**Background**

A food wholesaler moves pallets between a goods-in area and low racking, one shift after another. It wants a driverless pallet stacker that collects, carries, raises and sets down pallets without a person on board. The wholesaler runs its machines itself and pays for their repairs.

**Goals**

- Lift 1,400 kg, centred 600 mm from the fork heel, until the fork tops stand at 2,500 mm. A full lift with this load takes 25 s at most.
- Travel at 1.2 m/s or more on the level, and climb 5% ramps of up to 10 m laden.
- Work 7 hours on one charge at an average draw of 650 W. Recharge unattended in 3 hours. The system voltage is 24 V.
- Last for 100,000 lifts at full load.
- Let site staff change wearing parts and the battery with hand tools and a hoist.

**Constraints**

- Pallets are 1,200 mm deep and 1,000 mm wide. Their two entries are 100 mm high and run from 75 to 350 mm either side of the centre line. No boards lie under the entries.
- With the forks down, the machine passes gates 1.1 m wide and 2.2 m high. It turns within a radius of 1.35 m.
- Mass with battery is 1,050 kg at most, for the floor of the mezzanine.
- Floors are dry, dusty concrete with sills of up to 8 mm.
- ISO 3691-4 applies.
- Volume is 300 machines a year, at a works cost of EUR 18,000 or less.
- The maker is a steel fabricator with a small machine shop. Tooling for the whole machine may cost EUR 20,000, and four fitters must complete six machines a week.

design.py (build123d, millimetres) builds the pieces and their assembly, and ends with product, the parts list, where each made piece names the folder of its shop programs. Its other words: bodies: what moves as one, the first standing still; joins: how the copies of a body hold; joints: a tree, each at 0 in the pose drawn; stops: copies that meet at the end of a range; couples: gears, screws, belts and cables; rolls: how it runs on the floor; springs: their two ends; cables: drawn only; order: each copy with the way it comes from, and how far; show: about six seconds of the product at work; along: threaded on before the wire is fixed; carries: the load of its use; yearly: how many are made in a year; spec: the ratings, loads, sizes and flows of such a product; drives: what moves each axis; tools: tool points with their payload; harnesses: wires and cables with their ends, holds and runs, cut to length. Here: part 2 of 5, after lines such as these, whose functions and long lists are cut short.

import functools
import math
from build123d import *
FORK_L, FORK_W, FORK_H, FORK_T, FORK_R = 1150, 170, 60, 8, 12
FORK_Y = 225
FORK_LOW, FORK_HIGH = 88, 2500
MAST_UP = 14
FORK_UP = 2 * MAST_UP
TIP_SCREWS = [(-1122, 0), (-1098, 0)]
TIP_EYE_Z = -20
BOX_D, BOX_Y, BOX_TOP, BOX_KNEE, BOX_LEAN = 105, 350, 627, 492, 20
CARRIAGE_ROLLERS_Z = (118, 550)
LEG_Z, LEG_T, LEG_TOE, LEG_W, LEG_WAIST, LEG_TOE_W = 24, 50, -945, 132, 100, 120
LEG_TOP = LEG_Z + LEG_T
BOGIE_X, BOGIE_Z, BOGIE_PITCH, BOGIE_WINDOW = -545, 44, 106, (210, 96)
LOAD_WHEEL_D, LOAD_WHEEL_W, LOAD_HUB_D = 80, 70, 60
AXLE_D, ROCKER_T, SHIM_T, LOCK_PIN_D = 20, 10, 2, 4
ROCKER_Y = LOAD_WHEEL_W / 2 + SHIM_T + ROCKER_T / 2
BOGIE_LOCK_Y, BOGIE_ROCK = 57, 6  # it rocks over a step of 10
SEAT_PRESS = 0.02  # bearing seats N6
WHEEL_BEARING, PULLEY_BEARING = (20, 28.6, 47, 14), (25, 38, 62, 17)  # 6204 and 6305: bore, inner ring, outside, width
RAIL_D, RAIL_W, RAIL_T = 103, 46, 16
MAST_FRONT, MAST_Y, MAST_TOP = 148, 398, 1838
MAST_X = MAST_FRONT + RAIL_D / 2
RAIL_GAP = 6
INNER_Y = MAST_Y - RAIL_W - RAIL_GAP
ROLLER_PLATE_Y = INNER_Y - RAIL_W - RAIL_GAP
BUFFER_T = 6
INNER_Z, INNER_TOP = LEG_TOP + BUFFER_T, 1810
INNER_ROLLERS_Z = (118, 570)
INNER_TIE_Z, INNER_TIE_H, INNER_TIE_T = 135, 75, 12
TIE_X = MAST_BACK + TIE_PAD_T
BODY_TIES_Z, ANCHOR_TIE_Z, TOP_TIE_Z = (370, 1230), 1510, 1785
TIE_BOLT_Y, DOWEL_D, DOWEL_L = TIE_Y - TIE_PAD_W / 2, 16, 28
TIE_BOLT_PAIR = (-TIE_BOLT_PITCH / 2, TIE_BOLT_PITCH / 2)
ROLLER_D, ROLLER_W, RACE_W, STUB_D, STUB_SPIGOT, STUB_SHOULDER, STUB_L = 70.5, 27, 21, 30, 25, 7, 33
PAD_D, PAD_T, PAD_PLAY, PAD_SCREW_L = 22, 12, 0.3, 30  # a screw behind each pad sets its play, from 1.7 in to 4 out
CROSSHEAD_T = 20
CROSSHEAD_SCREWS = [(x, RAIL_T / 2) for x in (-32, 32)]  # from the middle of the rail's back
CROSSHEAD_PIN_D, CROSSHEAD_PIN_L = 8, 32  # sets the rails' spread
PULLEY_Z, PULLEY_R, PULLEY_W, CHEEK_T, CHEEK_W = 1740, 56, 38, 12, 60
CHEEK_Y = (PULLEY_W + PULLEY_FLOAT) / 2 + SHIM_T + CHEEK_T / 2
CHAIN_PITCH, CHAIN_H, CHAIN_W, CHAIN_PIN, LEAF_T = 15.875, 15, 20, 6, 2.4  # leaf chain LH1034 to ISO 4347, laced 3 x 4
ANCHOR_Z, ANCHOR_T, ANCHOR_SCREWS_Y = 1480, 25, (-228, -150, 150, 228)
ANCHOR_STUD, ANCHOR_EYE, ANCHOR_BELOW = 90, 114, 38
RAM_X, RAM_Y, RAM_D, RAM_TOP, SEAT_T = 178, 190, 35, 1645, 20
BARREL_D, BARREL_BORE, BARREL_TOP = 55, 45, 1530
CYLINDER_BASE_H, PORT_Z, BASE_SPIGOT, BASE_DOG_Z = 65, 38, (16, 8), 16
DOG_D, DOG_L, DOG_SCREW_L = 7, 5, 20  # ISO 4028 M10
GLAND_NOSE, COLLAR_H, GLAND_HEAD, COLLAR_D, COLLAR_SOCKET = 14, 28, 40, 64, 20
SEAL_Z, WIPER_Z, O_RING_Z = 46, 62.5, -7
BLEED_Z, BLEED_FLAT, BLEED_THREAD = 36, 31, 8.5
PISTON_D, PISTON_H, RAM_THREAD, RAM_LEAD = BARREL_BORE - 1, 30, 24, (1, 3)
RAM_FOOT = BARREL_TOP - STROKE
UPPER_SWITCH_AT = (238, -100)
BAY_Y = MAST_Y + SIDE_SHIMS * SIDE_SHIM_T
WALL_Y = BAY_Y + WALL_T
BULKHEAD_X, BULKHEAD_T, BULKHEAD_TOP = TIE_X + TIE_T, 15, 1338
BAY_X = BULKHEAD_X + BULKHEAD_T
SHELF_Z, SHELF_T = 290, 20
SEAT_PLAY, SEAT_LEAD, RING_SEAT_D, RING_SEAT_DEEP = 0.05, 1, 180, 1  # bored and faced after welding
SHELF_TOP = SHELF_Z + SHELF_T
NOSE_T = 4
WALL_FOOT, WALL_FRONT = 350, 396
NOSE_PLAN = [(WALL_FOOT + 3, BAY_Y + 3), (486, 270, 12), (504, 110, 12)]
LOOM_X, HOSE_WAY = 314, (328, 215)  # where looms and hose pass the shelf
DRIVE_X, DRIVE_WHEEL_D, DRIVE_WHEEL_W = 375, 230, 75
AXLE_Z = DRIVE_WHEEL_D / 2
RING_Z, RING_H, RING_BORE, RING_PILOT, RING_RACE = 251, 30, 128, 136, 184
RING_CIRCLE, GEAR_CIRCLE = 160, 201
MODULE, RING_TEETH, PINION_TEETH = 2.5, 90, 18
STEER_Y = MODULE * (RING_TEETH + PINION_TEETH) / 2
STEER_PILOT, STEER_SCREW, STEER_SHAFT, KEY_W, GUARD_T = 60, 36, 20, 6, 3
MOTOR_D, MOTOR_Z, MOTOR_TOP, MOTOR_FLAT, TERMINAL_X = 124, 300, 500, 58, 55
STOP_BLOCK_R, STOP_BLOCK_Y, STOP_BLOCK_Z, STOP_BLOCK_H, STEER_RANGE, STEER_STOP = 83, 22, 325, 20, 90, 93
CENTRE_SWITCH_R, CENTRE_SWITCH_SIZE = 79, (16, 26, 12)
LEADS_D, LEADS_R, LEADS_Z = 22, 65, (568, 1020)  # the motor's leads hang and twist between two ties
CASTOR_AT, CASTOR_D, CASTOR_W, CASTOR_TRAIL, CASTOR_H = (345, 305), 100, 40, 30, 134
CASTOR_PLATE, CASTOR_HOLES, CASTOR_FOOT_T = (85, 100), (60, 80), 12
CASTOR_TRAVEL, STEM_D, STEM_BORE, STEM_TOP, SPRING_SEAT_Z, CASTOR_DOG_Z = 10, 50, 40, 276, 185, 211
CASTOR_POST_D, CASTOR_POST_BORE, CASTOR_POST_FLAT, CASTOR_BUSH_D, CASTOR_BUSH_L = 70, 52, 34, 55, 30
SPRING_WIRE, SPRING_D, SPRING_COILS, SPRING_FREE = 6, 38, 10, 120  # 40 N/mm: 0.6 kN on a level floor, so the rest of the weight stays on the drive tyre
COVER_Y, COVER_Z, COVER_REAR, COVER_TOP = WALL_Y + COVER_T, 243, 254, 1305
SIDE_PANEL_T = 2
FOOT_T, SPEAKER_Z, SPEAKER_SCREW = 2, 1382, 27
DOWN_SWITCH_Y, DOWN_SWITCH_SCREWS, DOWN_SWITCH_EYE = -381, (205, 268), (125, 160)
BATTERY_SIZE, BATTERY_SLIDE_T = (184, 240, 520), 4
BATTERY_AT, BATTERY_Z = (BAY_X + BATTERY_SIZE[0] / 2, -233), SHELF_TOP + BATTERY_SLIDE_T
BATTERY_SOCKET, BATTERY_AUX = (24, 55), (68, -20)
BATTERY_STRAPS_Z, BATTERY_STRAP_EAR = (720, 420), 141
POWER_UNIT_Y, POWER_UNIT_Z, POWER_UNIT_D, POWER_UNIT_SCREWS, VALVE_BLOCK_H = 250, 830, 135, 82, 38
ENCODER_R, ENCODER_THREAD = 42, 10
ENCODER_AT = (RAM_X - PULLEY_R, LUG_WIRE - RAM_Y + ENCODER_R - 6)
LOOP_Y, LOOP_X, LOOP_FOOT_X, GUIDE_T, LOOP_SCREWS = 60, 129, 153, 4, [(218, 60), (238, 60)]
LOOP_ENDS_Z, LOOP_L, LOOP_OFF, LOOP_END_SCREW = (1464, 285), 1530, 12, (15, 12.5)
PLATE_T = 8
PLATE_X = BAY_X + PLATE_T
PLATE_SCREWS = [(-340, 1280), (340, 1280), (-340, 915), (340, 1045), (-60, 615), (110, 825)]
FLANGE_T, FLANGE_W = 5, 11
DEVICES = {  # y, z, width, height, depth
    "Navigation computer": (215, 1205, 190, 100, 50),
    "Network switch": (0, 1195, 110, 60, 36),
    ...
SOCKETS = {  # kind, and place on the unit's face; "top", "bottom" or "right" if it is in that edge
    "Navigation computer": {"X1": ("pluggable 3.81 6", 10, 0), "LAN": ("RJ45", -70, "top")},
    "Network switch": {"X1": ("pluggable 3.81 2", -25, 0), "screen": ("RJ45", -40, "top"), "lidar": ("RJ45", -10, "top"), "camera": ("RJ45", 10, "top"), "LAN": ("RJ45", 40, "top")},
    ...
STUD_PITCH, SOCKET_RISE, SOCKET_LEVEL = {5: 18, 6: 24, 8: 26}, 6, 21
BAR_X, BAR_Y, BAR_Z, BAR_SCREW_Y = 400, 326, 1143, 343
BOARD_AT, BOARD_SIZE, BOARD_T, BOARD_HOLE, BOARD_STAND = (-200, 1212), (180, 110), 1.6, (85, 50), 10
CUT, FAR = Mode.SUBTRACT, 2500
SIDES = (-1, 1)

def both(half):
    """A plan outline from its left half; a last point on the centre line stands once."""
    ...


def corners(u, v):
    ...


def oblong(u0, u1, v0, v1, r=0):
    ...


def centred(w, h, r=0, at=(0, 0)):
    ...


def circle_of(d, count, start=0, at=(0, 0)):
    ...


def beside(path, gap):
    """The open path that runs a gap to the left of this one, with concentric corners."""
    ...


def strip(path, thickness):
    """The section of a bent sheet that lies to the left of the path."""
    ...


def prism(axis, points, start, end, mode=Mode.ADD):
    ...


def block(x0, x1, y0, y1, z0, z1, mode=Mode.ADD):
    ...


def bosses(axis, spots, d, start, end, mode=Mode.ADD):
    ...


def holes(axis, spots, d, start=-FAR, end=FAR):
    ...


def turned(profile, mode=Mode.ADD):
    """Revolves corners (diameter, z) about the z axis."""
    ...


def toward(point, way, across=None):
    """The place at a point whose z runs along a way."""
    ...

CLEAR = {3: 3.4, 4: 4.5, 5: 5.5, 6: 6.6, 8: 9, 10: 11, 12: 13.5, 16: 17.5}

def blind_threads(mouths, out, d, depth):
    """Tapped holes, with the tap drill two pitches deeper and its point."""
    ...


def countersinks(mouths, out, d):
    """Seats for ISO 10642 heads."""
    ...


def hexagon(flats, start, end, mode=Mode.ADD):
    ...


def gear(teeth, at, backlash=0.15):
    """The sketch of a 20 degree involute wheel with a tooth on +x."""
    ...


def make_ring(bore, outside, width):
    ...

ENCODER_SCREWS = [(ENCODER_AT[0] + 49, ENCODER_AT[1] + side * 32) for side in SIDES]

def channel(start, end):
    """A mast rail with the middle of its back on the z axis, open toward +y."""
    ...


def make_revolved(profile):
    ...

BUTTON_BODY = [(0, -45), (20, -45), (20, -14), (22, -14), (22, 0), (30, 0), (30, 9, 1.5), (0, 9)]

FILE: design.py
STOP_BODY = [(0, -45), (20, -45), (20, -14), (22, -14), (22, 0), (56, 0), (56, 1.5), (30, 1.5), (30, 11), (0, 11)]
STOP_HEAD = [(0, 11), (18, 11), (18, 17), (40, 19), (40, 31, 7), (0, 34)]
PENDANT_SOCKET = [(0, -14), (16, -14), (16, 0), (25, 0), (22, 4), (0, 4)]  # under its cap
RELEASE_BUTTON = [(0, -14), (12, -14), (12, 0), (17, 0), (14, 2), (0, 2.5)]


def make_key_switch():
    with BuildPart() as switch:
        turned(BUTTON_BODY)
        prism("y", [(-4, 9), (4, 9), (4, 18), (12, 22, 3), (12, 42, 8), (-12, 42, 8), (-12, 22, 3), (-4, 18)], -1.5, 1.5)
    return switch.part


def make_reflector():
    with BuildPart() as reflector:
        prism("z", centred(28, 34, 3), 0, 3)
    return reflector.part


# ---- Bogies
AXLE_L = 2 * ROCKER_Y + ROCKER_T
PULLEY_PIN_L = 2 * CHEEK_Y + CHEEK_T
BUSH_D = 23


def pin_profile(d, length):
    return [(0, -length / 2), (d - 2, -length / 2), (d, 1 - length / 2), (d, length / 2 - 1), (d - 2, length / 2), (0, length / 2)]


def dowel_profile(d, length, bore=0):
    return [(bore, 0), (d - 1, 0), (d, 2), (d, length - 2), (d - 1, length), (bore, length)]


def make_pin(d, length, locks):
    with BuildPart() as pin:
        turned(pin_profile(d, length))
        holes("x", [(0, z) for z in locks], LOCK_PIN_D)
    return pin.part


BOGIE_PIN_D = AXLE_D - 0.04


def make_wheel_axle():
    return make_pin(AXLE_D, AXLE_L, (-ROCKER_Y, ROCKER_Y))


def make_bogie_pin():
    return make_pin(BOGIE_PIN_D, LEG_W, (BOGIE_LOCK_Y,))


def make_pulley_pin():
    return make_pin(PULLEY_BEARING[0], PULLEY_PIN_L, (-CHEEK_Y, CHEEK_Y))


def make_rocker():
    """The pivot is the origin."""
    drop = LOAD_WHEEL_D / 2 - BOGIE_Z
    axles = [(side * BOGIE_PITCH / 2, drop) for side in SIDES]
    with BuildPart() as rocker:
        prism("y", [(-74, drop - 20, 14), (74, drop - 20, 14), (74, drop + 20, 14), (35, drop + 20, 20), (0, 26, 30), (-35, drop + 20, 20), (-74, drop + 20, 14)], -ROCKER_T / 2, ROCKER_T / 2)
        holes("y", [(0, 0)], BUSH_D)
        holes("y", axles, AXLE_D)
        holes("z", [(x, 0) for x, _ in axles], LOCK_PIN_D)
    return rocker.part


def make_load_wheel_hub():
    seat, width = WHEEL_BEARING[2] - SEAT_PRESS, WHEEL_BEARING[3]
    half = LOAD_WHEEL_W / 2
    return make_revolved([(seat, -half), (LOAD_HUB_D, -half), (LOAD_HUB_D, half), (seat, half), (seat, half - width), (41, half - width), (41, width - half), (seat, width - half)])


def make_tread(hub, d, width):
    return make_revolved([(hub, -width / 2), (d, -width / 2, 5), (d, width / 2, 5), (hub, width / 2)])


def make_bearing_inner(size):
    return make_ring(size[0], size[1], size[3])


def make_bearing_outer(size):
    _, inner, outside, width = size
    return make_revolved([(inner + 0.1, 0.3), (outside - 6, 0.3), (outside - 6, 0), (outside, 0), (outside, width), (outside - 6, width), (outside - 6, width - 0.3), (inner + 0.1, width - 0.3)])


# ---- Inner mast, rollers and chains
def make_inner_rail():
    with BuildPart() as rail:
        channel(INNER_Z, INNER_TOP)
        holes("y", [(0, z) for z in INNER_ROLLERS_Z], STUB_SPIGOT, -1, RAIL_T + 1)
        blind_threads([(*at, INNER_TOP) for at in CROSSHEAD_SCREWS], (0, 0, 1), 8, 18)
        holes("z", [(0, RAIL_T / 2)], CROSSHEAD_PIN_D, INNER_TOP - 14, INNER_TOP)
        with Locations((0, RAIL_T / 2, INNER_TOP - 14)):
            Cone(0, CROSSHEAD_PIN_D / 2, 0.3 * CROSSHEAD_PIN_D, align=(Align.CENTER, Align.CENTER, Align.MAX), mode=CUT)
    return rail.part


def make_inner_tie():
    with BuildPart() as bar:
        block(0, INNER_TIE_T, RAIL_W - INNER_Y, INNER_Y - RAIL_W, 0, INNER_TIE_H)
    return bar.part


def make_mast_buffer():
    with BuildPart() as pad:
        prism("z", centred(RAIL_D - 4, RAIL_W - 6, 4), 0, BUFFER_T)
    return pad.part


CLIP_Z = STUB_SHOULDER + RACE_W
PAD_Z, PAD_FLOOR = RAIL_GAP + RAIL_W - RAIL_T - PAD_PLAY - PAD_T, 22
STUB_PROFILE = [(16, -RAIL_T), (STUB_SPIGOT - 2.1, -RAIL_T), (STUB_SPIGOT - 0.1, 1 - RAIL_T), (STUB_SPIGOT - 0.1, 0), (38, 0), (38, STUB_SHOULDER), (STUB_D, STUB_SHOULDER),
                (STUB_D, CLIP_Z), (28.6, CLIP_Z), (28.6, CLIP_Z + 1.6), (STUB_D, CLIP_Z + 1.6),  # groove to DIN 471
                (STUB_D, STUB_L - 1), (STUB_D - 2, STUB_L)]
STUB_BORE = [(PAD_D + 1, STUB_L), (PAD_D, STUB_L - 0.5), (PAD_D, PAD_FLOOR), (16, PAD_FLOOR)]
PAD_PROFILE = [(0, 0), (PAD_D - 2, 0), (PAD_D + 0.08, 1), (PAD_D + 0.08, PAD_T - 1), (PAD_D - 2, PAD_T), (0, PAD_T)]


def make_roller_stub():
    return make_revolved(STUB_PROFILE + STUB_BORE)


def make_thrust_pad():
    return make_revolved(PAD_PROFILE)


def make_mast_roller():
    return make_revolved([(42.1, 0.5), (56, 0.5), (56, 0), (ROLLER_D, 0, 1), (ROLLER_D, ROLLER_W, 1), (56, ROLLER_W), (56, RACE_W - 0.5), (42.1, RACE_W - 0.5)])


def make_circlip():
    with BuildPart() as clip:
        bosses("z", [(-0.6, 0)], 34.4, 0, 1.5)
        bosses("z", both([(16, 4.6)]), 5.6, 0, 1.5)
        holes("z", [(0, 0)], 28.6)
        holes("z", both([(16.4, 4.6)]), 2)
        block(0, 25, -2.1, 2.1, 0, 1.5, CUT)
    return clip.part


CROSSHEAD_HOLES = both([(MAST_X + x, INNER_Y - y) for x, y in CROSSHEAD_SCREWS])
CROSSHEAD_PINS = both([(MAST_X, INNER_Y - RAIL_T / 2)])


def make_crosshead():
    with BuildPart() as head:
        prism("z", oblong(MAST_FRONT - 8, BULKHEAD_X - 25, -INNER_Y - 3, INNER_Y + 3, 3), 0, CROSSHEAD_T)  # a finger's gap to the guard, ISO 13854
        holes("z", CROSSHEAD_HOLES, 10)
        holes("z", CROSSHEAD_PINS, CROSSHEAD_PIN_D)
        holes("z", both([(RAM_X, RAM_Y)]), 22)  # lets the key reach the ram screw
    return head.part


def make_pulley_cheek():
    """The pulley's axis is the origin."""
    with BuildPart() as cheek:
        block(-CHEEK_W / 2, CHEEK_W / 2, -CHEEK_T / 2, CHEEK_T / 2, RAM_TOP + SEAT_T - PULLEY_Z, INNER_TOP - PULLEY_Z)
        holes("y", [(0, 0)], PULLEY_BEARING[0])
        holes("x", [(0, 0)], LOCK_PIN_D)
    return cheek.part


def make_ram_seat():
    with BuildPart() as seat:
        prism("z", centred(CHEEK_W, PULLEY_PIN_L + 22, 3), 0, SEAT_T)
        holes("z", [(0, 0)], CLEAR[12])
    return seat.part


PULLEY_TREAD, PULLEY_RIM, PULLEY_SEAT = 2 * PULLEY_R - CHAIN_H, 2 * PULLEY_R - 2, PULLEY_BEARING[2] - SEAT_PRESS
PULLEY_OUTSIDE = both([(PULLEY_RIM - 2, -PULLEY_W / 2), (PULLEY_RIM, 1 - PULLEY_W / 2), (PULLEY_RIM, -CHAIN_W / 2 - 1), (PULLEY_TREAD, -CHAIN_W / 2 - 1)])
PULLEY_BORE = both([(PULLEY_SEAT + 1, PULLEY_W / 2), (PULLEY_SEAT, PULLEY_W / 2 - 0.5), (PULLEY_SEAT, PULLEY_W / 2 - PULLEY_BEARING[3]), (56, PULLEY_W / 2 - PULLEY_BEARING[3])])


def make_chain_pulley():
    return make_revolved(PULLEY_OUTSIDE + PULLEY_BORE)


ANCHOR_HEAD, ANCHOR_SLOT, ANCHOR_THROAT = 26, LEAF_T + 0.2, 9
INNER_LEAVES, OUTER_LEAVES, LEAF_OUT = [k * LEAF_T for k in (-2, 0, 2)], [k * LEAF_T for k in (-3, -1, 1, 3)], 3.5 * LEAF_T + 1
ANCHOR_PROFILE = [(0, 0), (13, 0), (16, 1.5), (16, ANCHOR_STUD - 5), (13, ANCHOR_STUD - 5), (13, ANCHOR_STUD), (ANCHOR_HEAD, ANCHOR_STUD), (ANCHOR_HEAD, ANCHOR_EYE + 6), (ANCHOR_HEAD - 4, ANCHOR_EYE + 8), (0, ANCHOR_EYE + 8)]


def make_chain_anchor():
    """A comb to ISO 4347: the pin is sheared in six planes."""
    with BuildPart() as anchor:
        turned(ANCHOR_PROFILE)
        for y in (-ANCHOR_HEAD - LEAF_OUT, LEAF_OUT):
            block(-ANCHOR_HEAD, ANCHOR_HEAD, y, y + ANCHOR_HEAD, ANCHOR_EYE - ANCHOR_THROAT, ANCHOR_EYE + 10, CUT)
        for y in INNER_LEAVES:
            block(-ANCHOR_HEAD, ANCHOR_HEAD, y - ANCHOR_SLOT / 2, y + ANCHOR_SLOT / 2, ANCHOR_EYE - ANCHOR_THROAT, ANCHOR_EYE + 10, CUT)
        holes("y", [(0, ANCHOR_EYE)], CHAIN_PIN)
    return anchor.part


CHAIN_END_LINKS = 7


def make_chain_end():
    """The links that stay straight, from the eye of the first one upward."""
    with BuildPart() as chain:
        for k in range(CHAIN_END_LINKS):
            for y in OUTER_LEAVES if k % 2 else INNER_LEAVES:
                prism("y", centred(CHAIN_H, CHAIN_PITCH + CHAIN_H, 7, (0, (k + 0.5) * CHAIN_PITCH)), y - LEAF_T / 2, y + LEAF_T / 2)
        bosses("y", [(0, (k + 1) * CHAIN_PITCH) for k in range(CHAIN_END_LINKS)], CHAIN_PIN, -CHAIN_W / 2, CHAIN_W / 2)
        holes("y", [(0, 0)], CHAIN_PIN)
    return chain.part


def make_chain_pin():
    d, end = CHAIN_PIN - 0.04, 22 - LEAF_OUT
    return make_revolved([(0, -LEAF_OUT - 2), (9, -LEAF_OUT - 2), (9, -LEAF_OUT), (d, -LEAF_OUT), (d, LEAF_OUT), (5, LEAF_OUT), (5, LEAF_OUT + 0.75),  # groove to DIN 6799
                          (d, LEAF_OUT + 0.75), (d, end - 0.5), (d - 1, end), (0, end)])


def make_chain_clip():
    with BuildPart() as clip:
        add(make_ring(5, 11, 0.7))
        block(0, 6, -2.1, 2.1, 0, 0.7, CUT)
    return clip.part


def make_anchor_plate():
    with BuildPart() as plate:
        prism("z", both([(TIE_X, 248), (RAM_X - 35, 238, 25), (RAM_X - 35, 142, 25), (205, 120, 20)]), 0, ANCHOR_T)
        holes("z", both([(RAM_X, RAM_Y)]), BARREL_D + 1)
        holes("z", both([(RAM_X + PULLEY_R, RAM_Y)]), 16.5)
        holes("z", [UPPER_SWITCH_AT], 12)
        holes("z", LOOP_SCREWS, 6)
        blind_threads([(TIE_X, y, ANCHOR_T / 2) for y in ANCHOR_SCREWS_Y], (1, 0, 0), 12, 23)
    return plate.part


# ---- Lift cylinders
BASE_PROFILE = [(0, -BASE_SPIGOT[1]), (BASE_SPIGOT[0] - 4, -BASE_SPIGOT[1]), (BASE_SPIGOT[0], 2 - BASE_SPIGOT[1]), (BASE_SPIGOT[0], 0),
                (BARREL_D - 2, 0), (BARREL_D, 1), (BARREL_D, CYLINDER_BASE_H - 2), (BARREL_D - 4, CYLINDER_BASE_H), (BARREL_BORE - 0.4, CYLINDER_BASE_H),
                (BARREL_BORE - 0.4, CYLINDER_BASE_H + 5), (BARREL_BORE - 2.4, CYLINDER_BASE_H + 6), (0, CYLINDER_BASE_H + 6)]
PORT_D, PORT_PITCH, PORT_CORE, PORT_STUD_L = 13.16, 1.337, 11.8, 12  # G1/4 to ISO 1179
PORT_FLAT, PORT_DEEP, PORT_CORE_DEEP, RISER_X = 25, 22, 40, -10  # the burst valve is screwed in behind the fitting


def make_cylinder_base():
    with BuildPart() as base:
        turned(BASE_PROFILE)
        block(PORT_FLAT, 40, -20, 20, PORT_Z - 12, PORT_Z + 12, CUT)
        holes("x", [(0, PORT_Z)], PORT_D, PORT_FLAT - PORT_DEEP, 40)
        holes("x", [(0, PORT_Z)], PORT_CORE, PORT_FLAT - PORT_CORE_DEEP, 40)
        holes("z", [(RISER_X, 0)], 8, PORT_Z, 100)
        holes("y", [(0, BASE_DOG_Z)], DOG_D + 1)
    return base.part


def make_barrel():
    return make_ring(BARREL_BORE, BARREL_D, BARREL_TOP - LEG_TOP - CYLINDER_BASE_H)


GLAND_THREAD = 52  # M52 x 1.5
GLAND_TOP = COLLAR_H + GLAND_HEAD
COLLAR_BORE = [(GLAND_THREAD + 0.4, 4), (GLAND_THREAD + 0.4, 0), (BARREL_BORE + 1.8, 0), (BARREL_BORE, -2.5)]  # thread relief, and the O-ring's lead-in
COLLAR_PROFILE = [(BARREL_D + 0.3, -GLAND_NOSE - COLLAR_SOCKET), (COLLAR_D, -GLAND_NOSE - COLLAR_SOCKET), (COLLAR_D, COLLAR_H - 0.5), (COLLAR_D - 1, COLLAR_H),
                  (GLAND_THREAD, COLLAR_H), (GLAND_THREAD, 4), *COLLAR_BORE, (BARREL_BORE, -GLAND_NOSE), (BARREL_D + 0.3, -GLAND_NOSE)]
GLAND_PILOT, GLAND_BORE = BARREL_BORE - 0.1, RAM_D + 0.1
GLAND_OUTSIDE = [(GLAND_PILOT - 2, -GLAND_NOSE), (GLAND_PILOT, 1 - GLAND_NOSE), (GLAND_PILOT, O_RING_Z - 1.7), (41, O_RING_Z - 1.7), (41, O_RING_Z + 1.7), (GLAND_PILOT, O_RING_Z + 1.7), (GLAND_PILOT, 3),
                 (GLAND_THREAD - 2, 3), (GLAND_THREAD, 4), (GLAND_THREAD, COLLAR_H - 4), (49.5, COLLAR_H - 4), (49.5, COLLAR_H), (COLLAR_D, COLLAR_H), (COLLAR_D, GLAND_TOP - 1), (COLLAR_D - 2, GLAND_TOP)]
GLAND_INSIDE = [(41.6, GLAND_TOP), (41, GLAND_TOP - 0.3), (41, WIPER_Z + 4), (43, WIPER_Z + 4), (43, WIPER_Z), (GLAND_BORE, WIPER_Z),  # open groove for a 35 x 43 wiper
                (GLAND_BORE, SEAL_Z + 7.3), (45, SEAL_Z + 7.3), (45, SEAL_Z), (GLAND_BORE, SEAL_Z), (GLAND_BORE, 1 - GLAND_NOSE), (GLAND_BORE + 1, -GLAND_NOSE)]
SPANNER_HOLES = circle_of(54, 2)


def make_gland():
    with BuildPart() as gland:
        turned(GLAND_OUTSIDE + GLAND_INSIDE)
        holes("z", SPANNER_HOLES, 5, GLAND_TOP - 6, GLAND_TOP)
        with Locations(*[(*spot, GLAND_TOP - 6) for spot in SPANNER_HOLES]):
            Cone(0, 2.5, 1.5, align=(Align.CENTER, Align.CENTER, Align.MAX), mode=CUT)
        block(BLEED_FLAT, COLLAR_D, -20, 20, COLLAR_H, BLEED_Z + 7, CUT)
        for d, depth in ((6, BLEED_THREAD), (5, BLEED_THREAD + 2), (2, BLEED_FLAT)):  # lets the air out from under the rod seal
            holes("x", [(0, BLEED_Z)], d, BLEED_FLAT - depth, COLLAR_D)
    return gland.part


def make_ram():
    with BuildPart() as ram:
        turned([(0, 0), (RAM_D, 0), (RAM_D, RAM_TOP - RAM_FOOT - RAM_LEAD[1]), (RAM_D - RAM_LEAD[0], RAM_TOP - RAM_FOOT), (0, RAM_TOP - RAM_FOOT)])
        blind_threads([(0, 0, 0)], (0, 0, -1), 12, RAM_THREAD)
        blind_threads([(0, 0, RAM_TOP - RAM_FOOT)], (0, 0, 1), 12, RAM_THREAD)
    return ram.part


PISTON_PROFILE = [(12.2, -PISTON_H), (PISTON_D - 2, -PISTON_H), (PISTON_D, 1 - PISTON_H), (PISTON_D, -1), (PISTON_D - 2, 0), (12.2, 0)]


def make_guide_piston():
    """Has no seal: oil passes round it, and it stops the ram against the gland."""
    return make_revolved(PISTON_PROFILE)


U_CUP = [(RAM_D - 0.6, 0), (38, 0), (39.4, 4), (40.6, 4), (42, 0), (45.6, 0), (44.6, 7), (RAM_D + 0.4, 7)]
WIPER = [(RAM_D + 1, 0), (43, 0), (43, 4), (40.5, 4), (36, 7), (RAM_D - 1.2, 7), (RAM_D + 1, 4)]


def make_o_ring():
    with BuildPart() as ring:
        Torus(21.5, 1.25)
    return ring.part


NOSE_L, FITTING_ARM = 18, 22


def stud_end(length):
    """The stud, its hexagon, and a nose M14 x 1.5 for the hose's nut, ISO 8434-1 8L."""
    bosses("z", [(0, 0)], PORT_D, -PORT_STUD_L, 0)
    bosses("z", [(0, 0)], 14, 0, length)
    hexagon(19, 0, 6)


def make_hose_adaptor():
    with BuildPart() as adaptor:
        stud_end(NOSE_L)
        holes("z", [(0, 0)], 6)
    return adaptor.part


def make_branch_fitting(through):
    """An elbow toward +x, or a tee if it also runs through."""
    with BuildPart() as body:
        stud_end(FITTING_ARM + NOSE_L * through)
        block(-8, 8, -8, 8, FITTING_ARM - 8, FITTING_ARM + 8)
        bosses("x", [(0, FITTING_ARM)], 14, 0, FITTING_ARM)
        holes("z", [(0, 0)], 6, -PORT_STUD_L, FAR if through else FITTING_ARM + 4)
        holes("x", [(0, FITTING_ARM)], 5.8, 0, FITTING_ARM)
    return body.part


BURST_VALVE = [(6, 0), (PORT_D, 0), (PORT_D, -8), (9.5, -8), (9.5, -17.5), (6, -17.5)]


# ---- Inside of the chassis
POWER_UNIT_HOLES = [(POWER_UNIT_Y + side * POWER_UNIT_SCREWS / 2, POWER_UNIT_Z) for side in SIDES]
LEDGE_PINS = [(y, z - VALVE_BLOCK_H / 2 - 5) for y, z in POWER_UNIT_HOLES]  # carry the power unit while its screws go in
STRAP_SCREWS = [(BATTERY_AT[1] + side * BATTERY_STRAP_EAR, z) for z in BATTERY_STRAPS_Z for side in SIDES]
TIE_BOLTS = [(side * TIE_BOLT_Y, z + up) for z in BODY_TIES_Z for up in TIE_BOLT_PAIR for side in SIDES]


def make_bulkhead():
    shoulder = COVER_TOP - 8
    with BuildPart() as wall:
        prism("x", [(-BAY_Y, SHELF_TOP), (BAY_Y, SHELF_TOP), (BAY_Y, shoulder + 20), (BAY_Y - 21, BULKHEAD_TOP), (21 - BAY_Y, BULKHEAD_TOP), (-BAY_Y, shoulder + 20)], 0, BULKHEAD_T)
        holes("x", TIE_BOLTS, 19)
        holes("x", [(0, BODY_TIES_Z[0])], DOWEL_D + 0.5)
        prism("x", centred(DOWEL_D + 0.5, DOWEL_D + 8, DOWEL_D / 2, (0, BODY_TIES_Z[1])), 0, BULKHEAD_T, CUT)
        holes("x", POWER_UNIT_HOLES, CLEAR[10])
        holes("x", LEDGE_PINS, 10)
        holes("x", PLATE_SCREWS, 6)
        holes("x", STRAP_SCREWS, 8)
    return wall.part


RING_BOLTS = circle_of(RING_CIRCLE, 6, 30)
GEAR_BOLTS = circle_of(GEAR_CIRCLE, 4, 45)
STEER_BOLTS = [(x, STEER_Y + y) for x, y in corners(STEER_SCREW, STEER_SCREW)]
SLIDE_PLAN, SLIDE_SCREWS, SLIDE_SUNK = [(294, -345, 5), (400, -345, 5), (470, -275, 5), (470, -120, 5), (294, -120, 5)], [(315, -250), (315, -140), (450, -250), (450, -140)], 0.5
CENTRE_SWITCH_SCREWS = [(CENTRE_SWITCH_R, side * (CENTRE_SWITCH_SIZE[0] + FLANGE_W) / 2) for side in SIDES]
SHELF_BORES = [((DRIVE_X, 0), RING_PILOT + SEAT_PLAY, RING_SEAT_DEEP), ((DRIVE_X, STEER_Y), STEER_PILOT + SEAT_PLAY, 0)]  # place, diameter, height of the mouth


def from_drive(spots):
    return [(DRIVE_X + x, y) for x, y in spots]


def make_shelf_blank():
    """As cut and drilled, with 2 a side left in the bores."""
    with BuildPart() as shelf:
        prism("z", [(BULKHEAD_X, BAY_Y), (WALL_FOOT, BAY_Y), *beside(both(NOSE_PLAN), -NOSE_T)[1:-1], (WALL_FOOT, -BAY_Y), (BULKHEAD_X, -BAY_Y)], 0, SHELF_T)
        for spot, d, _ in SHELF_BORES:
            holes("z", [spot], round(d) - 4)
        holes("z", from_drive(RING_BOLTS), CLEAR[12])
        holes("z", from_drive(STEER_BOLTS), 6)
        blind_threads([(*spot, SHELF_T) for spot in SLIDE_SCREWS + from_drive(CENTRE_SWITCH_SCREWS)], (0, 0, 1), 4, 10)
        holes("z", [HOSE_WAY], 36)
        for side in SIDES:
            prism("z", centred(36, 52, 10, (LOOM_X, side * BAY_Y)), 0, SHELF_T, CUT)
    return shelf.part


def make_drive_shelf():
    with BuildPart() as shelf:
        add(make_shelf_blank())
        holes("z", [(DRIVE_X, 0)], RING_SEAT_D, 0, RING_SEAT_DEEP)
        for spot, d, mouth in SHELF_BORES:
            holes("z", [spot], d)
            with Locations((*spot, mouth)):
                Cone(d / 2 + SEAT_LEAD, d / 2, SEAT_LEAD, align=(Align.CENTER, Align.CENTER, Align.MIN), mode=CUT)
    return shelf.part


def make_battery_slide():
    with BuildPart() as slide:
        prism("z", SLIDE_PLAN, 0, BATTERY_SLIDE_T)
        holes("z", SLIDE_SCREWS, CLEAR[4])
        with Locations(*[(*spot, BATTERY_SLIDE_T) for spot in SLIDE_SCREWS]):
            Cone(2, 4.48 + SLIDE_SUNK, 2.48 + SLIDE_SUNK, align=(Align.CENTER, Align.CENTER, Align.MAX), mode=CUT)  # the heads lie below the face
    return slide.part


STEM_Z = CASTOR_H + CASTOR_FOOT_T
CASTOR_POST_Z = STEM_Z + CASTOR_TRAVEL
CASTOR_BUSHES_Z = (CASTOR_POST_Z, STEM_TOP - CASTOR_TRAVEL - CASTOR_BUSH_L)
CASTOR_POST_INSIDE = [(CASTOR_BUSH_D + 2, CASTOR_POST_Z), (CASTOR_BUSH_D, CASTOR_POST_Z + 1), (CASTOR_BUSH_D, STEM_TOP - CASTOR_TRAVEL), (CASTOR_POST_BORE, STEM_TOP - CASTOR_TRAVEL)]
STEM_PROFILE = [(0, STEM_Z), (STEM_D - 1.05, STEM_Z), (STEM_D - 0.05, STEM_Z + 0.5), (STEM_D - 0.05, STEM_TOP - 1), (STEM_D - 2.05, STEM_TOP), (STEM_BORE, STEM_TOP), (STEM_BORE, SPRING_SEAT_Z), (0, SPRING_SEAT_Z)]
STEM_SLOT = oblong(-DOG_D / 2 - 0.25, DOG_D / 2 + 0.25, CASTOR_DOG_Z - DOG_D / 2 - CASTOR_TRAVEL - 1, CASTOR_DOG_Z + DOG_D / 2 + CASTOR_TRAVEL, 3)
CASTOR_BOLTS = corners(CASTOR_HOLES[0] / 2, CASTOR_HOLES[1] / 2)


def make_castor_post():
    """Guides the stem in two bushes; its end is the upper stop."""
    with BuildPart() as post:
        turned([*CASTOR_POST_INSIDE, (CASTOR_POST_BORE, SHELF_Z), (CASTOR_POST_D, SHELF_Z), (CASTOR_POST_D, CASTOR_POST_Z)])
        block(-CASTOR_POST_D, -CASTOR_POST_FLAT, -20, 20, CASTOR_DOG_Z - 12, CASTOR_DOG_Z + 12, CUT)
        holes("x", [(0, CASTOR_DOG_Z)], 10, -CASTOR_POST_D, 0)
    return post.part


def make_castor_stem():
    """Holds the spring. A dog screw in its slot keeps it from turning, and is the lower stop."""
    with BuildPart() as stem:
        turned(STEM_PROFILE)
        prism("x", STEM_SLOT, -STEM_D, 0, CUT)
        blind_threads([(0, 0, STEM_Z)], (0, 0, -1), 12, 22)
    return stem.part


def make_castor_spring():
    return make_ring(SPRING_D - 2 * SPRING_WIRE, SPRING_D, SHELF_Z - SPRING_SEAT_Z)


def make_castor_plate(thickness, hole):
    with BuildPart() as plate:
        prism("z", centred(*CASTOR_PLATE, 10), 0, thickness)
        holes("z", CASTOR_BOLTS, hole)
    return plate.part


def make_castor_foot():
    with BuildPart() as foot:
        add(make_castor_plate(CASTOR_FOOT_T, 8))
        holes("z", [(0, 0)], CLEAR[12])
        countersinks([(0, 0, 0)], (0, 0, -1), 12)
    return foot.part


def make_castor_top():
    with BuildPart() as top:
        with Locations((0, 0, CASTOR_H - 6)):
            add(make_castor_plate(6, CLEAR[8]))
        turned([(0, CASTOR_H - 6), (40, CASTOR_H - 6), (40, CASTOR_H - 12), (56, CASTOR_H - 12), (56, CASTOR_H - 18), (0, CASTOR_H - 18)])
    return top.part


def make_castor_fork():
    axle, half, under = (-CASTOR_TRAIL, CASTOR_D / 2), CASTOR_W / 2 + 2, CASTOR_H - 26
    with BuildPart() as fork:
        turned([(0, under), (74, under), (74, CASTOR_H - 6.1), (40.1, CASTOR_H - 6.1), (40.1, CASTOR_H - 11.9), (56.1, CASTOR_H - 11.9), (56.1, CASTOR_H - 18), (0, CASTOR_H - 18)])
        for y in (-half - 6, half):
            prism("y", [(-24, under), (24, under), (axle[0] + 12, axle[1] - 16, 12), (axle[0] - 20, axle[1] - 12, 12)], y, y + 6)
        bosses("y", [axle], 15, -half - 9, half + 9)
    return fork.part


def make_castor_wheel():
    half = CASTOR_W / 2
    return make_revolved(both([(15.1, -half - 1.9), (30, -half - 1.9), (34, 6 - half), (70, 6 - half), (74, -half), (CASTOR_D, -half, 6)]))


def make_slewing_ring():
    top = SHELF_Z + RING_SEAT_DEEP - RING_Z
    with BuildPart() as ring:
        turned([(RING_BORE, 4), (RING_RACE - 8, 4), (RING_RACE - 8, 11), (RING_RACE, 15), (RING_RACE - 8, 19), (RING_RACE - 8, top), (RING_PILOT - 0.04, top), (RING_PILOT - 0.04, top + 4), (RING_PILOT - 2, top + 5), (RING_BORE, top + 5)])
        holes("z", RING_BOLTS, 12, top - 25, top)
    return ring.part


def make_ring_gear():
    with BuildPart() as ring:
        extrude(gear(RING_TEETH, 0), amount=RING_H)
        turned([(0, 0), (RING_RACE - 7.9, 0), (RING_RACE - 7.9, 11), (RING_RACE + 0.1, 15), (RING_RACE - 7.9, 19), (RING_RACE - 7.9, RING_H), (0, RING_H)], CUT)
        holes("z", GEAR_BOLTS, 8, 0, 20)
    return ring.part


PINION_H, KEYWAY_TO = RING_H + 2, 12.8  # keyway to DIN 6885

def make_steering_pinion():
    with BuildPart() as pinion:
        extrude(gear(PINION_TEETH, 0), amount=PINION_H)
        turned([(0, 0), (STEER_SHAFT, 0), (STEER_SHAFT, PINION_H - 0.5), (STEER_SHAFT + 1, PINION_H), (0, PINION_H)], CUT)
        block(0, KEYWAY_TO, -KEY_W / 2, KEY_W / 2, 0, PINION_H, CUT)
    return pinion.part


def make_pinion_guard():
    """Hangs under the shelf round the pinion, and keeps fingers from the mesh."""
    low, half, end, r = RING_Z - 16, 33, 27, 2 * GUARD_T
    with BuildPart() as guard:
        prism("y", strip([(-half, SHELF_Z), (-half, low, r), (half, low, r), (half, SHELF_Z)], GUARD_T), -17, end)
        prism("x", strip([(end, low), (end + 9, low, r), (end + 9, SHELF_Z)], GUARD_T), 9 - half, half - 9)
    return guard.part


def key(mode=Mode.ADD):
    prism("x", centred(KEY_W, 25, 2.9, (0, PINION_H / 2)), 6.5, 12.5, mode)


def make_key():
    with BuildPart() as piece:
        key()
    return piece.part


def make_steering_shaft():
    with BuildPart() as shaft:
        turned([(0, 1), (STEER_SHAFT - 1, 1), (STEER_SHAFT, 1.5), (STEER_SHAFT, PINION_H), (28, PINION_H), (28, 50), (36, 50), (36, 58), (0, 58)])
        key(CUT)
        holes("z", [(0, 0)], 6, 0, 18)
    return shaft.part


def make_steering_servo():
    """Reducer, motor and encoder; z = 0 is the flange's face."""
    dip = RING_Z - SHELF_TOP
    with BuildPart() as servo:
        turned([(0, -22), (STEER_PILOT - 2, -22), (STEER_PILOT - 0.04, -21), (STEER_PILOT - 0.04, 0), (80, 0), (80, 70), (0, 70)])
        prism("z", centred(88, 88, 8), 0, 10)
        prism("z", centred(62, 62, 8), 70, 88)
        prism("z", centred(60, 60, 12), 88, 180)
        turned([(0, 180), (56, 180), (56, 208, 4), (0, 208)])
        turned([(0, -22), (28.1, -22), (28.1, dip + 50), (36.1, dip + 50), (36.1, dip + 58.1), (0, dip + 58.1)], CUT)
        holes("z", corners(STEER_SCREW, STEER_SCREW), CLEAR[6])
    return servo.part


def make_drive_gearbox():
    """The helical pair lies in the head, the upright shaft and the bevel pair beside the wheel."""
    inner, flange = DRIVE_WHEEL_W / 2 + 4, RING_Z - 12
    with BuildPart() as case:
        turned([(0, flange), (216, flange), (216, RING_Z), (RING_BORE - 2, RING_Z), (RING_BORE - 2, MOTOR_Z), (0, MOTOR_Z)])
        prism("y", [(-52, flange), (-52, 190, 40), (-68, AXLE_Z - 66, 60), (68, AXLE_Z - 66, 60), (52, 190, 40), (52, flange)], inner, 88)
        fillet([e for e in case.faces().filter_by(Axis.Y).sort_by(Axis.Y)[-1].edges() if e.center().Z < flange - 1], 14)
        bosses("y", [(0, AXLE_Z)], 80, 80, 96)
        holes("y", [(0, AXLE_Z)], 45.1, inner, 60)
        holes("y", [(0, AXLE_Z)], 60.1, 60, 75.1)
        holes("z", GEAR_BOLTS, CLEAR[8], flange, RING_Z)
    return case.part


def make_drive_hub():
    half = DRIVE_WHEEL_W / 2
    with BuildPart() as hub:
        turned([(0, -22), (45, -22), (45, -14), (150, -14), (160, -half), (180, -half), (180, half), (160, half), (150, 4), (45, 4), (45, 60), (60, 60), (60, 75), (0, 75)])
        for at in circle_of(80, 5):
            prism("z", circle_of(21, 6, at=at), -25, -14)
    return hub.part


STOP_BLOCK_SCREWS = [(side * 11, STOP_BLOCK_Z + STOP_BLOCK_H / 2) for side in SIDES]
LEAD_BRACKET_SCREWS = [(side * 10, MOTOR_TOP - 18) for side in SIDES]
STEER_STOP_SIZE = (15, 20, 33)


def make_traction_motor():
    """Both end shields have a flat with two tapped holes."""
    with BuildPart() as motor:
        turned([(0, MOTOR_Z), (MOTOR_D, MOTOR_Z), (MOTOR_D, MOTOR_TOP, 2), (0, MOTOR_TOP)])
        holes("z", circle_of(MOTOR_D + 2, 20), 10, STOP_BLOCK_Z + STOP_BLOCK_H + 5, MOTOR_TOP - 30)
        block(MOTOR_FLAT, MOTOR_D, -30, 30, STOP_BLOCK_Z, STOP_BLOCK_Z + STOP_BLOCK_H + 1, CUT)
        block(MOTOR_FLAT, MOTOR_D, -30, 30, MOTOR_TOP - 27, MOTOR_TOP, CUT)
        holes("x", STOP_BLOCK_SCREWS, 8, MOTOR_FLAT - 18, MOTOR_FLAT)
        holes("x", LEAD_BRACKET_SCREWS, 5, MOTOR_FLAT - 12, MOTOR_FLAT)
        prism("z", oblong(46, MOTOR_FLAT, -14, 14, 5), MOTOR_TOP - 4, MOTOR_TOP + 6)  # outlet of the leads
    return motor.part


def make_stop_block():
    """Turns with the motor: it is the centre switch's target, and meets the stops just past the range."""
    with BuildPart() as stop:
        block(MOTOR_FLAT, STOP_BLOCK_R, -STOP_BLOCK_Y, STOP_BLOCK_Y, STOP_BLOCK_Z, STOP_BLOCK_Z + STOP_BLOCK_H)
        holes("x", STOP_BLOCK_SCREWS, CLEAR[8])
        countersinks([(STOP_BLOCK_R, *spot) for spot in STOP_BLOCK_SCREWS], (1, 0, 0), 8)
    return stop.part


def make_steering_stop():
    w, d, h = STEER_STOP_SIZE
    with BuildPart() as stop:
        prism("z", centred(w, d), 0, h)
    return stop.part


def make_lead_bracket():
    """Holds the leads above the motor, so that no twist reaches their outlet."""
    x, knee = LEADS_R + LEADS_D / 2 + 3, MOTOR_TOP - 3
    with BuildPart() as bracket:
        prism("y", strip([(MOTOR_FLAT + 3, MOTOR_TOP - 26), (MOTOR_FLAT + 3, knee, 3), (x, knee, 6), (x, LEADS_Z[0] + 12)], 3), -20, 20)
        holes("x", LEAD_BRACKET_SCREWS, CLEAR[5])
        holes("x", [(side * 9, LEADS_Z[0]) for side in SIDES], 7)
    return bracket.part


BRAKE = [(0, 0), (88, 0), (88, 8), (82, 8), (82, 14), (88, 14), (88, 48, 3), (0, 48)]
MOTOR_ENCODER = [(0, 48), (58, 48), (58, 78, 4), (0, 78)]


VALVE_FRONT, PUMP_PORT_Y = 62, HOSE_WAY[1] - POWER_UNIT_Y
PUMP_BOLTS = corners(52, 52)
PUMP_STUDS = toward((28, -86, 100), (1, 0, 0), (0, 1, 0))


def make_valve_block():
    """The power unit stands about its own axis, with z = 0 in the middle of the block."""
    back = -POWER_UNIT_D / 2 - 2
    with BuildPart() as valves:
        block(back, VALVE_FRONT, -64, 64, -VALVE_BLOCK_H / 2, VALVE_BLOCK_H / 2)
        bosses("y", [(20, 0)], 20, 64, 126)  # proportional lowering valve
        block(2, 38, 70, 112, -16, 16)  # its coil
        bosses("y", [(-25, 0)], 19, -98, -64)  # relief valve
        bosses("x", [(25, 0)], 22, VALVE_FRONT, VALVE_FRONT + 16)  # pressure compensator
        holes("z", PUMP_BOLTS, CLEAR[6])
        holes("x", [(side * POWER_UNIT_SCREWS / 2, 0) for side in SIDES], 10, back, back + 20)
        holes("x", [(PUMP_PORT_Y, 0)], PORT_D, VALVE_FRONT - 15, VALVE_FRONT)
    return valves.part


def make_oil_tank():
    with BuildPart() as tank:
        block(-POWER_UNIT_D / 2, POWER_UNIT_D / 2, -120, 120, -257, -52)
        fillet(tank.edges(), 14)
        for side in SIDES:
            prism("x", centred(46, 130, 8, (side * 45, -155)), POWER_UNIT_D / 2 - 3, POWER_UNIT_D, CUT)
        bosses("z", [(0, 0)], 120, -52, -19)
        prism("z", centred(122, 122, 8), -31, -19)  # flange with brass inserts
        holes("z", PUMP_BOLTS, 6, -31, -19)
        bosses("z", [(35, 92)], 32, -52, -32)  # filler cap
    return tank.part


def make_pump_motor():
    with BuildPart() as motor:
        turned([(0, 19), (114, 19), (114, 178), (100, 189), (0, 189)])
        prism("z", centred(122, 122, 8), 19, 26)
        holes("z", PUMP_BOLTS, CLEAR[6], 19, 26)
        block(-42, 28, -112, -50, 40, 130)  # speed controller
        with Locations((-7, -112, 85)), GridLocations(9, 0, 7, 1):
            Box(5, 16, 90, mode=CUT)  # its cooling fins
        socket("ring M8 2", PUMP_STUDS)
    return motor.part


def make_battery():
    d, w, h = BATTERY_SIZE
    with BuildPart() as pack:
        prism("z", centred(d, w, 6), 0, h)
        for z in BATTERY_STRAPS_Z:
            block(0, d / 2 + 4, -70, 70, z - BATTERY_Z - 27, z - BATTERY_Z - 15.2)  # ledge under the strap
        prism("x", centred(110, 30, 10, (0, 45)), d / 2 - 20, d, CUT)  # hand grip, low so that the pack slides and doesn't tip
        for spot in both([BATTERY_SOCKET]):  # SB175: load and charge
            prism("z", centred(32, 62, 2, spot), h, h + 24)
            prism("z", centred(25.5, 54.5, at=spot), h + 22, h + 24, CUT)
        socket("M12", Location((*BATTERY_AUX, h)))
        holes("z", [(0, 0)], 8, h - 16, h)
    return pack.part


def make_eye_bolt():
    with BuildPart() as bolt:
        turned([(0, -13), (7, -13), (8, -12.5), (8, 0), (20, 0), (20, 2.7), (5, 6), (0, 6)])
        with Locations(toward((0, 0, 18.2), (0, 1, 0))):
            Torus(14, 4)
    return bolt.part


def make_battery_strap():
    """x = 0 is the bulkhead's face."""
    front, half = BATTERY_AT[0] + BATTERY_SIZE[0] / 2 - BAY_X, BATTERY_SIZE[1] / 2 + 0.5
    with BuildPart() as strap:
        prism("z", strip(both([(0, BATTERY_STRAP_EAR + 13), (0, half, 6), (front, half, 3)]), 3), -15, 15)
        holes("x", [(side * BATTERY_STRAP_EAR, 0) for side in SIDES], 10)
    return strap.part


def make_height_encoder():
    with BuildPart() as encoder:
        prism("x", [(-ENCODER_R, 0), (ENCODER_R, 0), (ENCODER_R, 2 * ENCODER_R, 30), (-ENCODER_R, 2 * ENCODER_R)], -9, 34)
        bosses("x", [(0, ENCODER_R + 6)], 44, 34, 42)
        block(34, 58, -ENCODER_R, ENCODER_R, 0, 4)
        holes("z", [(x - ENCODER_AT[0], y - ENCODER_AT[1]) for x, y in ENCODER_SCREWS], CLEAR[5], 0, 4)
    return encoder.part


def make_wire_stud():
    with BuildPart() as stud:
        bosses("z", [(0, 0)], 6, -10, 12)
        hexagon(10, 0, 5)
    return stud.part


def make_energy_chain_guide():
    """Holds the chain's fixed end and keeps its hanging leg from swinging; z = 0 is the anchor plate's top."""
    foot, side, t = LEG_TOP - ANCHOR_Z - ANCHOR_T, LOOP_Y + 19, GUIDE_T
    with BuildPart() as guide:
        prism("y", strip([(247, t), (LOOP_X, t, 2 * t), (LOOP_X, foot, 2 * t), (LOOP_FOOT_X + 10, foot)], t), LOOP_Y - 19, side)
        prism("z", strip([(LOOP_X + t, side), (LOOP_X + t, side + 3 * t, 2 * t), (BOX_D + 5, side + 3 * t)], t), foot + 40, -90)
        holes("x", [(LOOP_Y + y, LOOP_ENDS_Z[0] - down - ANCHOR_Z - ANCHOR_T) for down, y in both([LOOP_END_SCREW])], 4)
        holes("z", LOOP_SCREWS, CLEAR[6])
        holes("z", [(LOOP_FOOT_X, LOOP_Y)], CLEAR[6], foot, foot + t)
    return guide.part


def make_energy_chain_end():
    """End bracket with its tie comb, and the two links that stay straight; they run toward +x."""
    with BuildPart() as chain:
        prism("z", oblong(-12, 30, -17, 17, 3), 0, LOOP_OFF - 8)
        block(-8, 6, -4, 4, 0, LOOP_OFF - 3)
        block(-2.5, 2.5, -5, 5, LOOP_OFF - 7, LOOP_OFF - 5, CUT)
        for x in (10, 30):
            prism("z", oblong(x, x + 22, -7.5, 7.5, 4), LOOP_OFF - 8, LOOP_OFF + 8)
        block(8, 54, -5.2, 5.2, LOOP_OFF - 5, LOOP_OFF + 5, CUT)
        holes("z", both([LOOP_END_SCREW]), CLEAR[4])
    return chain.part


def make_down_switch():
    x, z = DOWN_SWITCH_EYE
    with BuildPart() as switch:
        prism("y", oblong(MAST_FRONT - 16, MAST_FRONT, z + 22, DOWN_SWITCH_SCREWS[1] + 12, 2), -14, 14)
        block(x - 8, MAST_FRONT - 4, -10, 10, z, z + 30)
        bosses("y", [(x, z)], 28, -15, 27)
        holes("x", [(0, z) for z in DOWN_SWITCH_SCREWS], CLEAR[5])
    return switch.part


TIP_LEAD = (TIP_SCREWS[1][0] + 8, 0, -FORK_T - 6)


def make_tip_sensor():
    with BuildPart() as sensor:
        block(TIP_SCREWS[0][0] - 18, TIP_SCREWS[0][0] - 6, -8, 8, TIP_EYE_Z - 7, -FORK_T)
        block(TIP_SCREWS[0][0] - 6, TIP_SCREWS[1][0] + 8, -8, 8, -FORK_T - 11, -FORK_T)
        holes("z", TIP_SCREWS, CLEAR[4])
    return sensor.part


def ear_holes(w, h):
    """A small unit has one screw in each ear, a large one two."""
    u = (w + FLANGE_W) / 2
    return corners(u, h / 2 - 10) if h > 90 else [(-u, 0), (u, 0)]


def make_unit(w, h, d):
    """A bought box with an ear at each side, standing on z = 0."""
    with BuildPart() as unit:
        prism("z", centred(w, h, 3), 0, d)
        chamfer(unit.edges().group_by(Axis.Z)[-1], 2)
        prism("z", centred(w + 2 * FLANGE_W, h, 3), 0, FLANGE_T)
        holes("z", ear_holes(w, h), CLEAR[4])
    return unit.part


def socket(kind, place):
    """Adds a socket, or a row of studs with their nuts, to a bought unit."""
    family, *sizes = kind.split()
    up = (Align.CENTER, Align.CENTER, Align.MIN)
    with Locations(place):
        if family == "ring":
            d = int(sizes[0][1:])
            with GridLocations(STUD_PITCH[d], 0, int(sizes[1]), 1):
                Cylinder(d + 1, SOCKET_RISE, align=up)
                Cylinder(d / 2, SOCKET_RISE + 1.6 * d, align=up)
                with Locations((0, 0, SOCKET_RISE + 2)):
                    add(make_nut(d))
        elif family[0] == "M":
            Cylinder(int(family[1:]) / 2, SOCKET_RISE, align=up)
        else:
            w, h = {"RJ45": (14, 13.5), "XT90": (22, 11)}.get(family) or (float(sizes[0]) * int(sizes[1]) + 2, 3.1 * float(sizes[0]))
            Box(w + 3, h + 3, SOCKET_RISE, align=up)
            with Locations((0, 0, SOCKET_RISE - 2)):
                Box(w, h, 2, align=up, mode=CUT)


def socket_place(name, label):
    (w, h, d), (kind, u, v) = DEVICES[name][2:], SOCKETS[name][label]
    if v == "right":
        return toward((-w / 2, u, SOCKET_LEVEL), (-1, 0, 0), (0, 1, 0))
    if v in ("top", "bottom"):
        side = 1 if v == "top" else -1
        return toward((u, side * h / 2, SOCKET_LEVEL), (0, side, 0), (1, 0, 0))
    return toward((u, v, d), (0, 0, 1), (0, 1, 0) if kind.startswith("ring") and kind.endswith("2") else (1, 0, 0))


def make_device(name):
    w, h, d = DEVICES[name][2:]
    with BuildPart() as unit:
        add(make_unit(w, h, d))
        if name == "Navigation computer":
            with Locations(*[(side * (w / 2 - 32), 0, d) for side in SIDES]), GridLocations(8, 0, 7, 1):
                Box(5, h, 16, mode=CUT)  # cooling fins
        for label, (kind, *_) in SOCKETS[name].items():
            socket(kind, socket_place(name, label))
    return unit.part


HUB_SIZE, HUB_PORTS = (101, 40, 24), (-36, -12, 12, 36)


def make_sensor_hub():
    _, h, d = HUB_SIZE
    with BuildPart() as hub:
        add(make_unit(*HUB_SIZE))
        socket("M12", Location((HUB_PORTS[0], 0, d)))
        for u in HUB_PORTS:
            socket("M8", toward((u, -h / 2, d / 2), (0, -1, 0)))
    return hub.part


def make_lacing_bar():
    """Carries the control loom in front of the units; x = 0 is the plate's face."""
    with BuildPart() as bar:
        prism("z", strip(both([(0, BAR_SCREW_Y + 9), (0, BAR_Y - 3, 6), (BAR_X - PLATE_X - 3, BAR_Y - 3, 3)]), 3), -7, 7)
        holes("x", [(side * BAR_SCREW_Y, 0) for side in SIDES], 5)
    return bar.part


SWIVEL_ARM_Y, SWIVEL_SCREWS = 96, [(114, LEADS_Z[1] + side * 8) for side in SIDES]


def make_cable_bracket():
    """Reaches round the traction drive and holds the motor's leads above the motor."""
    x, z = DRIVE_X + LEADS_R + LEADS_D / 2, LEADS_Z[1]
    with BuildPart() as bracket:
        prism("z", strip([(PLATE_X, 123), (PLATE_X, SWIVEL_ARM_Y, 6), (x, SWIVEL_ARM_Y, 3), (x, -20)], 3), z - 15, z + 15)
        holes("x", SWIVEL_SCREWS, CLEAR[4])
        holes("x", [(side * 9, z) for side in SIDES], 7)
    return bracket.part


MOUNT_H = 4.5


def make_tie_mount():
    with BuildPart() as mount:
        prism("z", centred(19, 19, 2), 0, 1.5)
        prism("z", centred(10, 8, 1), 1.5, MOUNT_H)
        block(-2.5, 2.5, -5, 5, 1.5, 3.2, CUT)
    return mount.part


def make_speaker():
    with BuildPart() as speaker:
        prism("z", centred(66, 66, 6), 0, 8)
        turned([(0, 8), (58, 8), (40, 22), (40, 34), (0, 34)])
        turned([(0, 0), (52, 0), (16, 7), (0, 7)], CUT)
        holes("z", corners(SPEAKER_SCREW, SPEAKER_SCREW), 4)
    return speaker.part


def make_sleeve(length):
    return make_revolved([(6.2, 0), (7.8, 0), (7.8, length), (14, length), (14, length + 1), (6.2, length + 1)])


def make_grommet(hole, bore, panel):
    lip = round(1.16 * hole)
    return make_revolved([(bore, -2), (lip, -2), (lip, 0), (hole, 0), (hole, panel), (lip, panel), (lip, panel + 2), (bore, panel + 2)])


HOLDER_SCREWS = [(side * BAR_SCREW_Y, BAR_Z) for side in SIDES] + SWIVEL_SCREWS
DEVICE_SCREWS = [(y + u, z + v) for y, z, w, h, _ in DEVICES.values() for u, v in ear_holes(w, h)]
BOARD_SCREWS = [(BOARD_AT[0] + u, BOARD_AT[1] + v) for u, v in [*corners(*BOARD_HOLE), *both([(0, BOARD_HOLE[1])])]]


def make_electrical_plate():
    with BuildPart() as plate:
        prism("x", [(-355, 1295, 6), (-355, 900, 6), (-76, 900, 6), (-76, 600, 6), (125, 600, 6), (125, 1030, 6), (355, 1030, 6), (355, 1295, 6)], 0, PLATE_T)
        holes("x", PLATE_SCREWS, 7)
        holes("x", DEVICE_SCREWS + HOLDER_SCREWS, 4)
        holes("x", BOARD_SCREWS, 3)
    return plate.part


def make_vehicle_board():
    with BuildPart() as board:
        prism("z", centred(*BOARD_SIZE), 0, BOARD_T)
        holes("z", [(y - BOARD_AT[0], z - BOARD_AT[1]) for y, z in BOARD_SCREWS], 3.2)
    return board.part


def make_standoff():
    with BuildPart() as standoff:
        hexagon(5.5, 0, BOARD_STAND)
        bosses("z", [(0, 0)], 3, -6, 0)
        holes("z", [(0, 0)], 3, BOARD_STAND - 7, BOARD_STAND)
    return standoff.part


# ---- Standard fasteners
SOCKET_HEADS = {3: (5.5, 2.5), 4: (7, 3), 5: (8.5, 4), 6: (10, 5), 8: (13, 6), 10: (16, 8), 12: (18, 10), 16: (24, 14)}
BUTTON_HEADS = {4: (7.6, 2.5), 5: (9.5, 3), 6: (10.5, 4), 8: (14, 5), 12: (21, 8)}
NUTS = {4: (7, 3.2), 5: (8, 4.7), 6: (10, 5.2), 8: (13, 6.8), 10: (16, 5), 12: (17, 4), 16: (24, 14.8), 22: (27, 6)}


@functools.cache
def make_screw(standard, d, length):
    with BuildPart() as screw:
        shank = [(0, -length), (d - 1, -length), (d, 0.5 - length)]
        if standard == "ISO4762":
            head, flats = SOCKET_HEADS[d]
            turned([*shank, (d, 0), (head, 0), (head, 0.9 * d), (head - 0.2 * d, d), (0, d)])
            hexagon(flats, 0.45 * d, d, CUT)
        elif standard == "ISO7380":
            head, flats = BUTTON_HEADS[d]
            turned([*shank, (d, 0), (head, 0), (head, 0.1 * d), (0.75 * head, 0.55 * d, 0.3 * d), (0, 0.55 * d)])
            hexagon(flats, 0.22 * d, d, CUT)
        elif standard == "ISO4026":
            turned([*shank, (d, 0), (0, 0)])
            hexagon(d / 2, -0.47 * d, 0, CUT)
        elif standard == "ISO4028":
            turned([(0, -length), (DOG_D, -length), (DOG_D, DOG_L - length), (d, DOG_L + 1.5 - length), (d, 0), (0, 0)])
            hexagon(d / 2, -0.47 * d, 0, CUT)
        else:
            turned([*shank, (d, -0.62 * d), (2.24 * d, 0), (0, 0)])
            hexagon(BUTTON_HEADS[d][1], -0.44 * d, 0, CUT)
    return screw.part


def make_nut(d, size=None):
    flats, height = size or NUTS[d]
    with BuildPart() as nut:
        hexagon(flats, 0, height)
        turned([(d, 0), (flats, 0), (1.2 * flats, 0.06 * flats), (1.2 * flats, height - 0.06 * flats), (flats, height), (d, height)], Mode.INTERSECT)
    return nut.part


# ---- Where the copies stand
UP, DOWN, NOSE, HEEL, LEFT, RIGHT = (0, 0, 1), (0, 0, -1), (1, 0, 0), (-1, 0, 0), (0, 1, 0), (0, -1, 0)


def at(x=0, y=0, z=0, turn=0):
    return Location((x, y, z), (0, 0, turn))


def facing(x, y, z):
    return toward((x, y, z), NOSE, LEFT)


def on_plate(name):
    return facing(PLATE_X, *DEVICES[name][:2])


def on_panel(spot):
    return toward((spot[0], -WALL_Y - SIDE_PANEL_T, spot[1]), RIGHT, NOSE)


def tilted(spot, angle):
    return Location((spot[0], 0, spot[1]), (0, angle, 0))


RAISED, LIFTED = at(z=MAST_UP), at(z=FORK_UP)
FORKS = [LIFTED * at(0, s * FORK_Y, FORK_LOW) for s in SIDES]
BOGIES = [at(BOGIE_X, s * FORK_Y, BOGIE_Z) for s in SIDES]
AXLES = [toward((BOGIE_X + k * BOGIE_PITCH / 2, s * FORK_Y, LOAD_WHEEL_D / 2), LEFT, UP) for s in SIDES for k in SIDES]
WHEEL_BEARINGS = [f * at(z=z) for f in AXLES for z in (-LOAD_WHEEL_W / 2, LOAD_WHEEL_W / 2 - WHEEL_BEARING[3])]
STUBS = [lift * toward((MAST_X, s * y, z), (0, s, 0)) for lift, y, heights in ((RAISED, INNER_Y, INNER_ROLLERS_Z), (LIFTED, ROLLER_PLATE_Y, CARRIAGE_ROLLERS_Z)) for s in SIDES for z in heights]
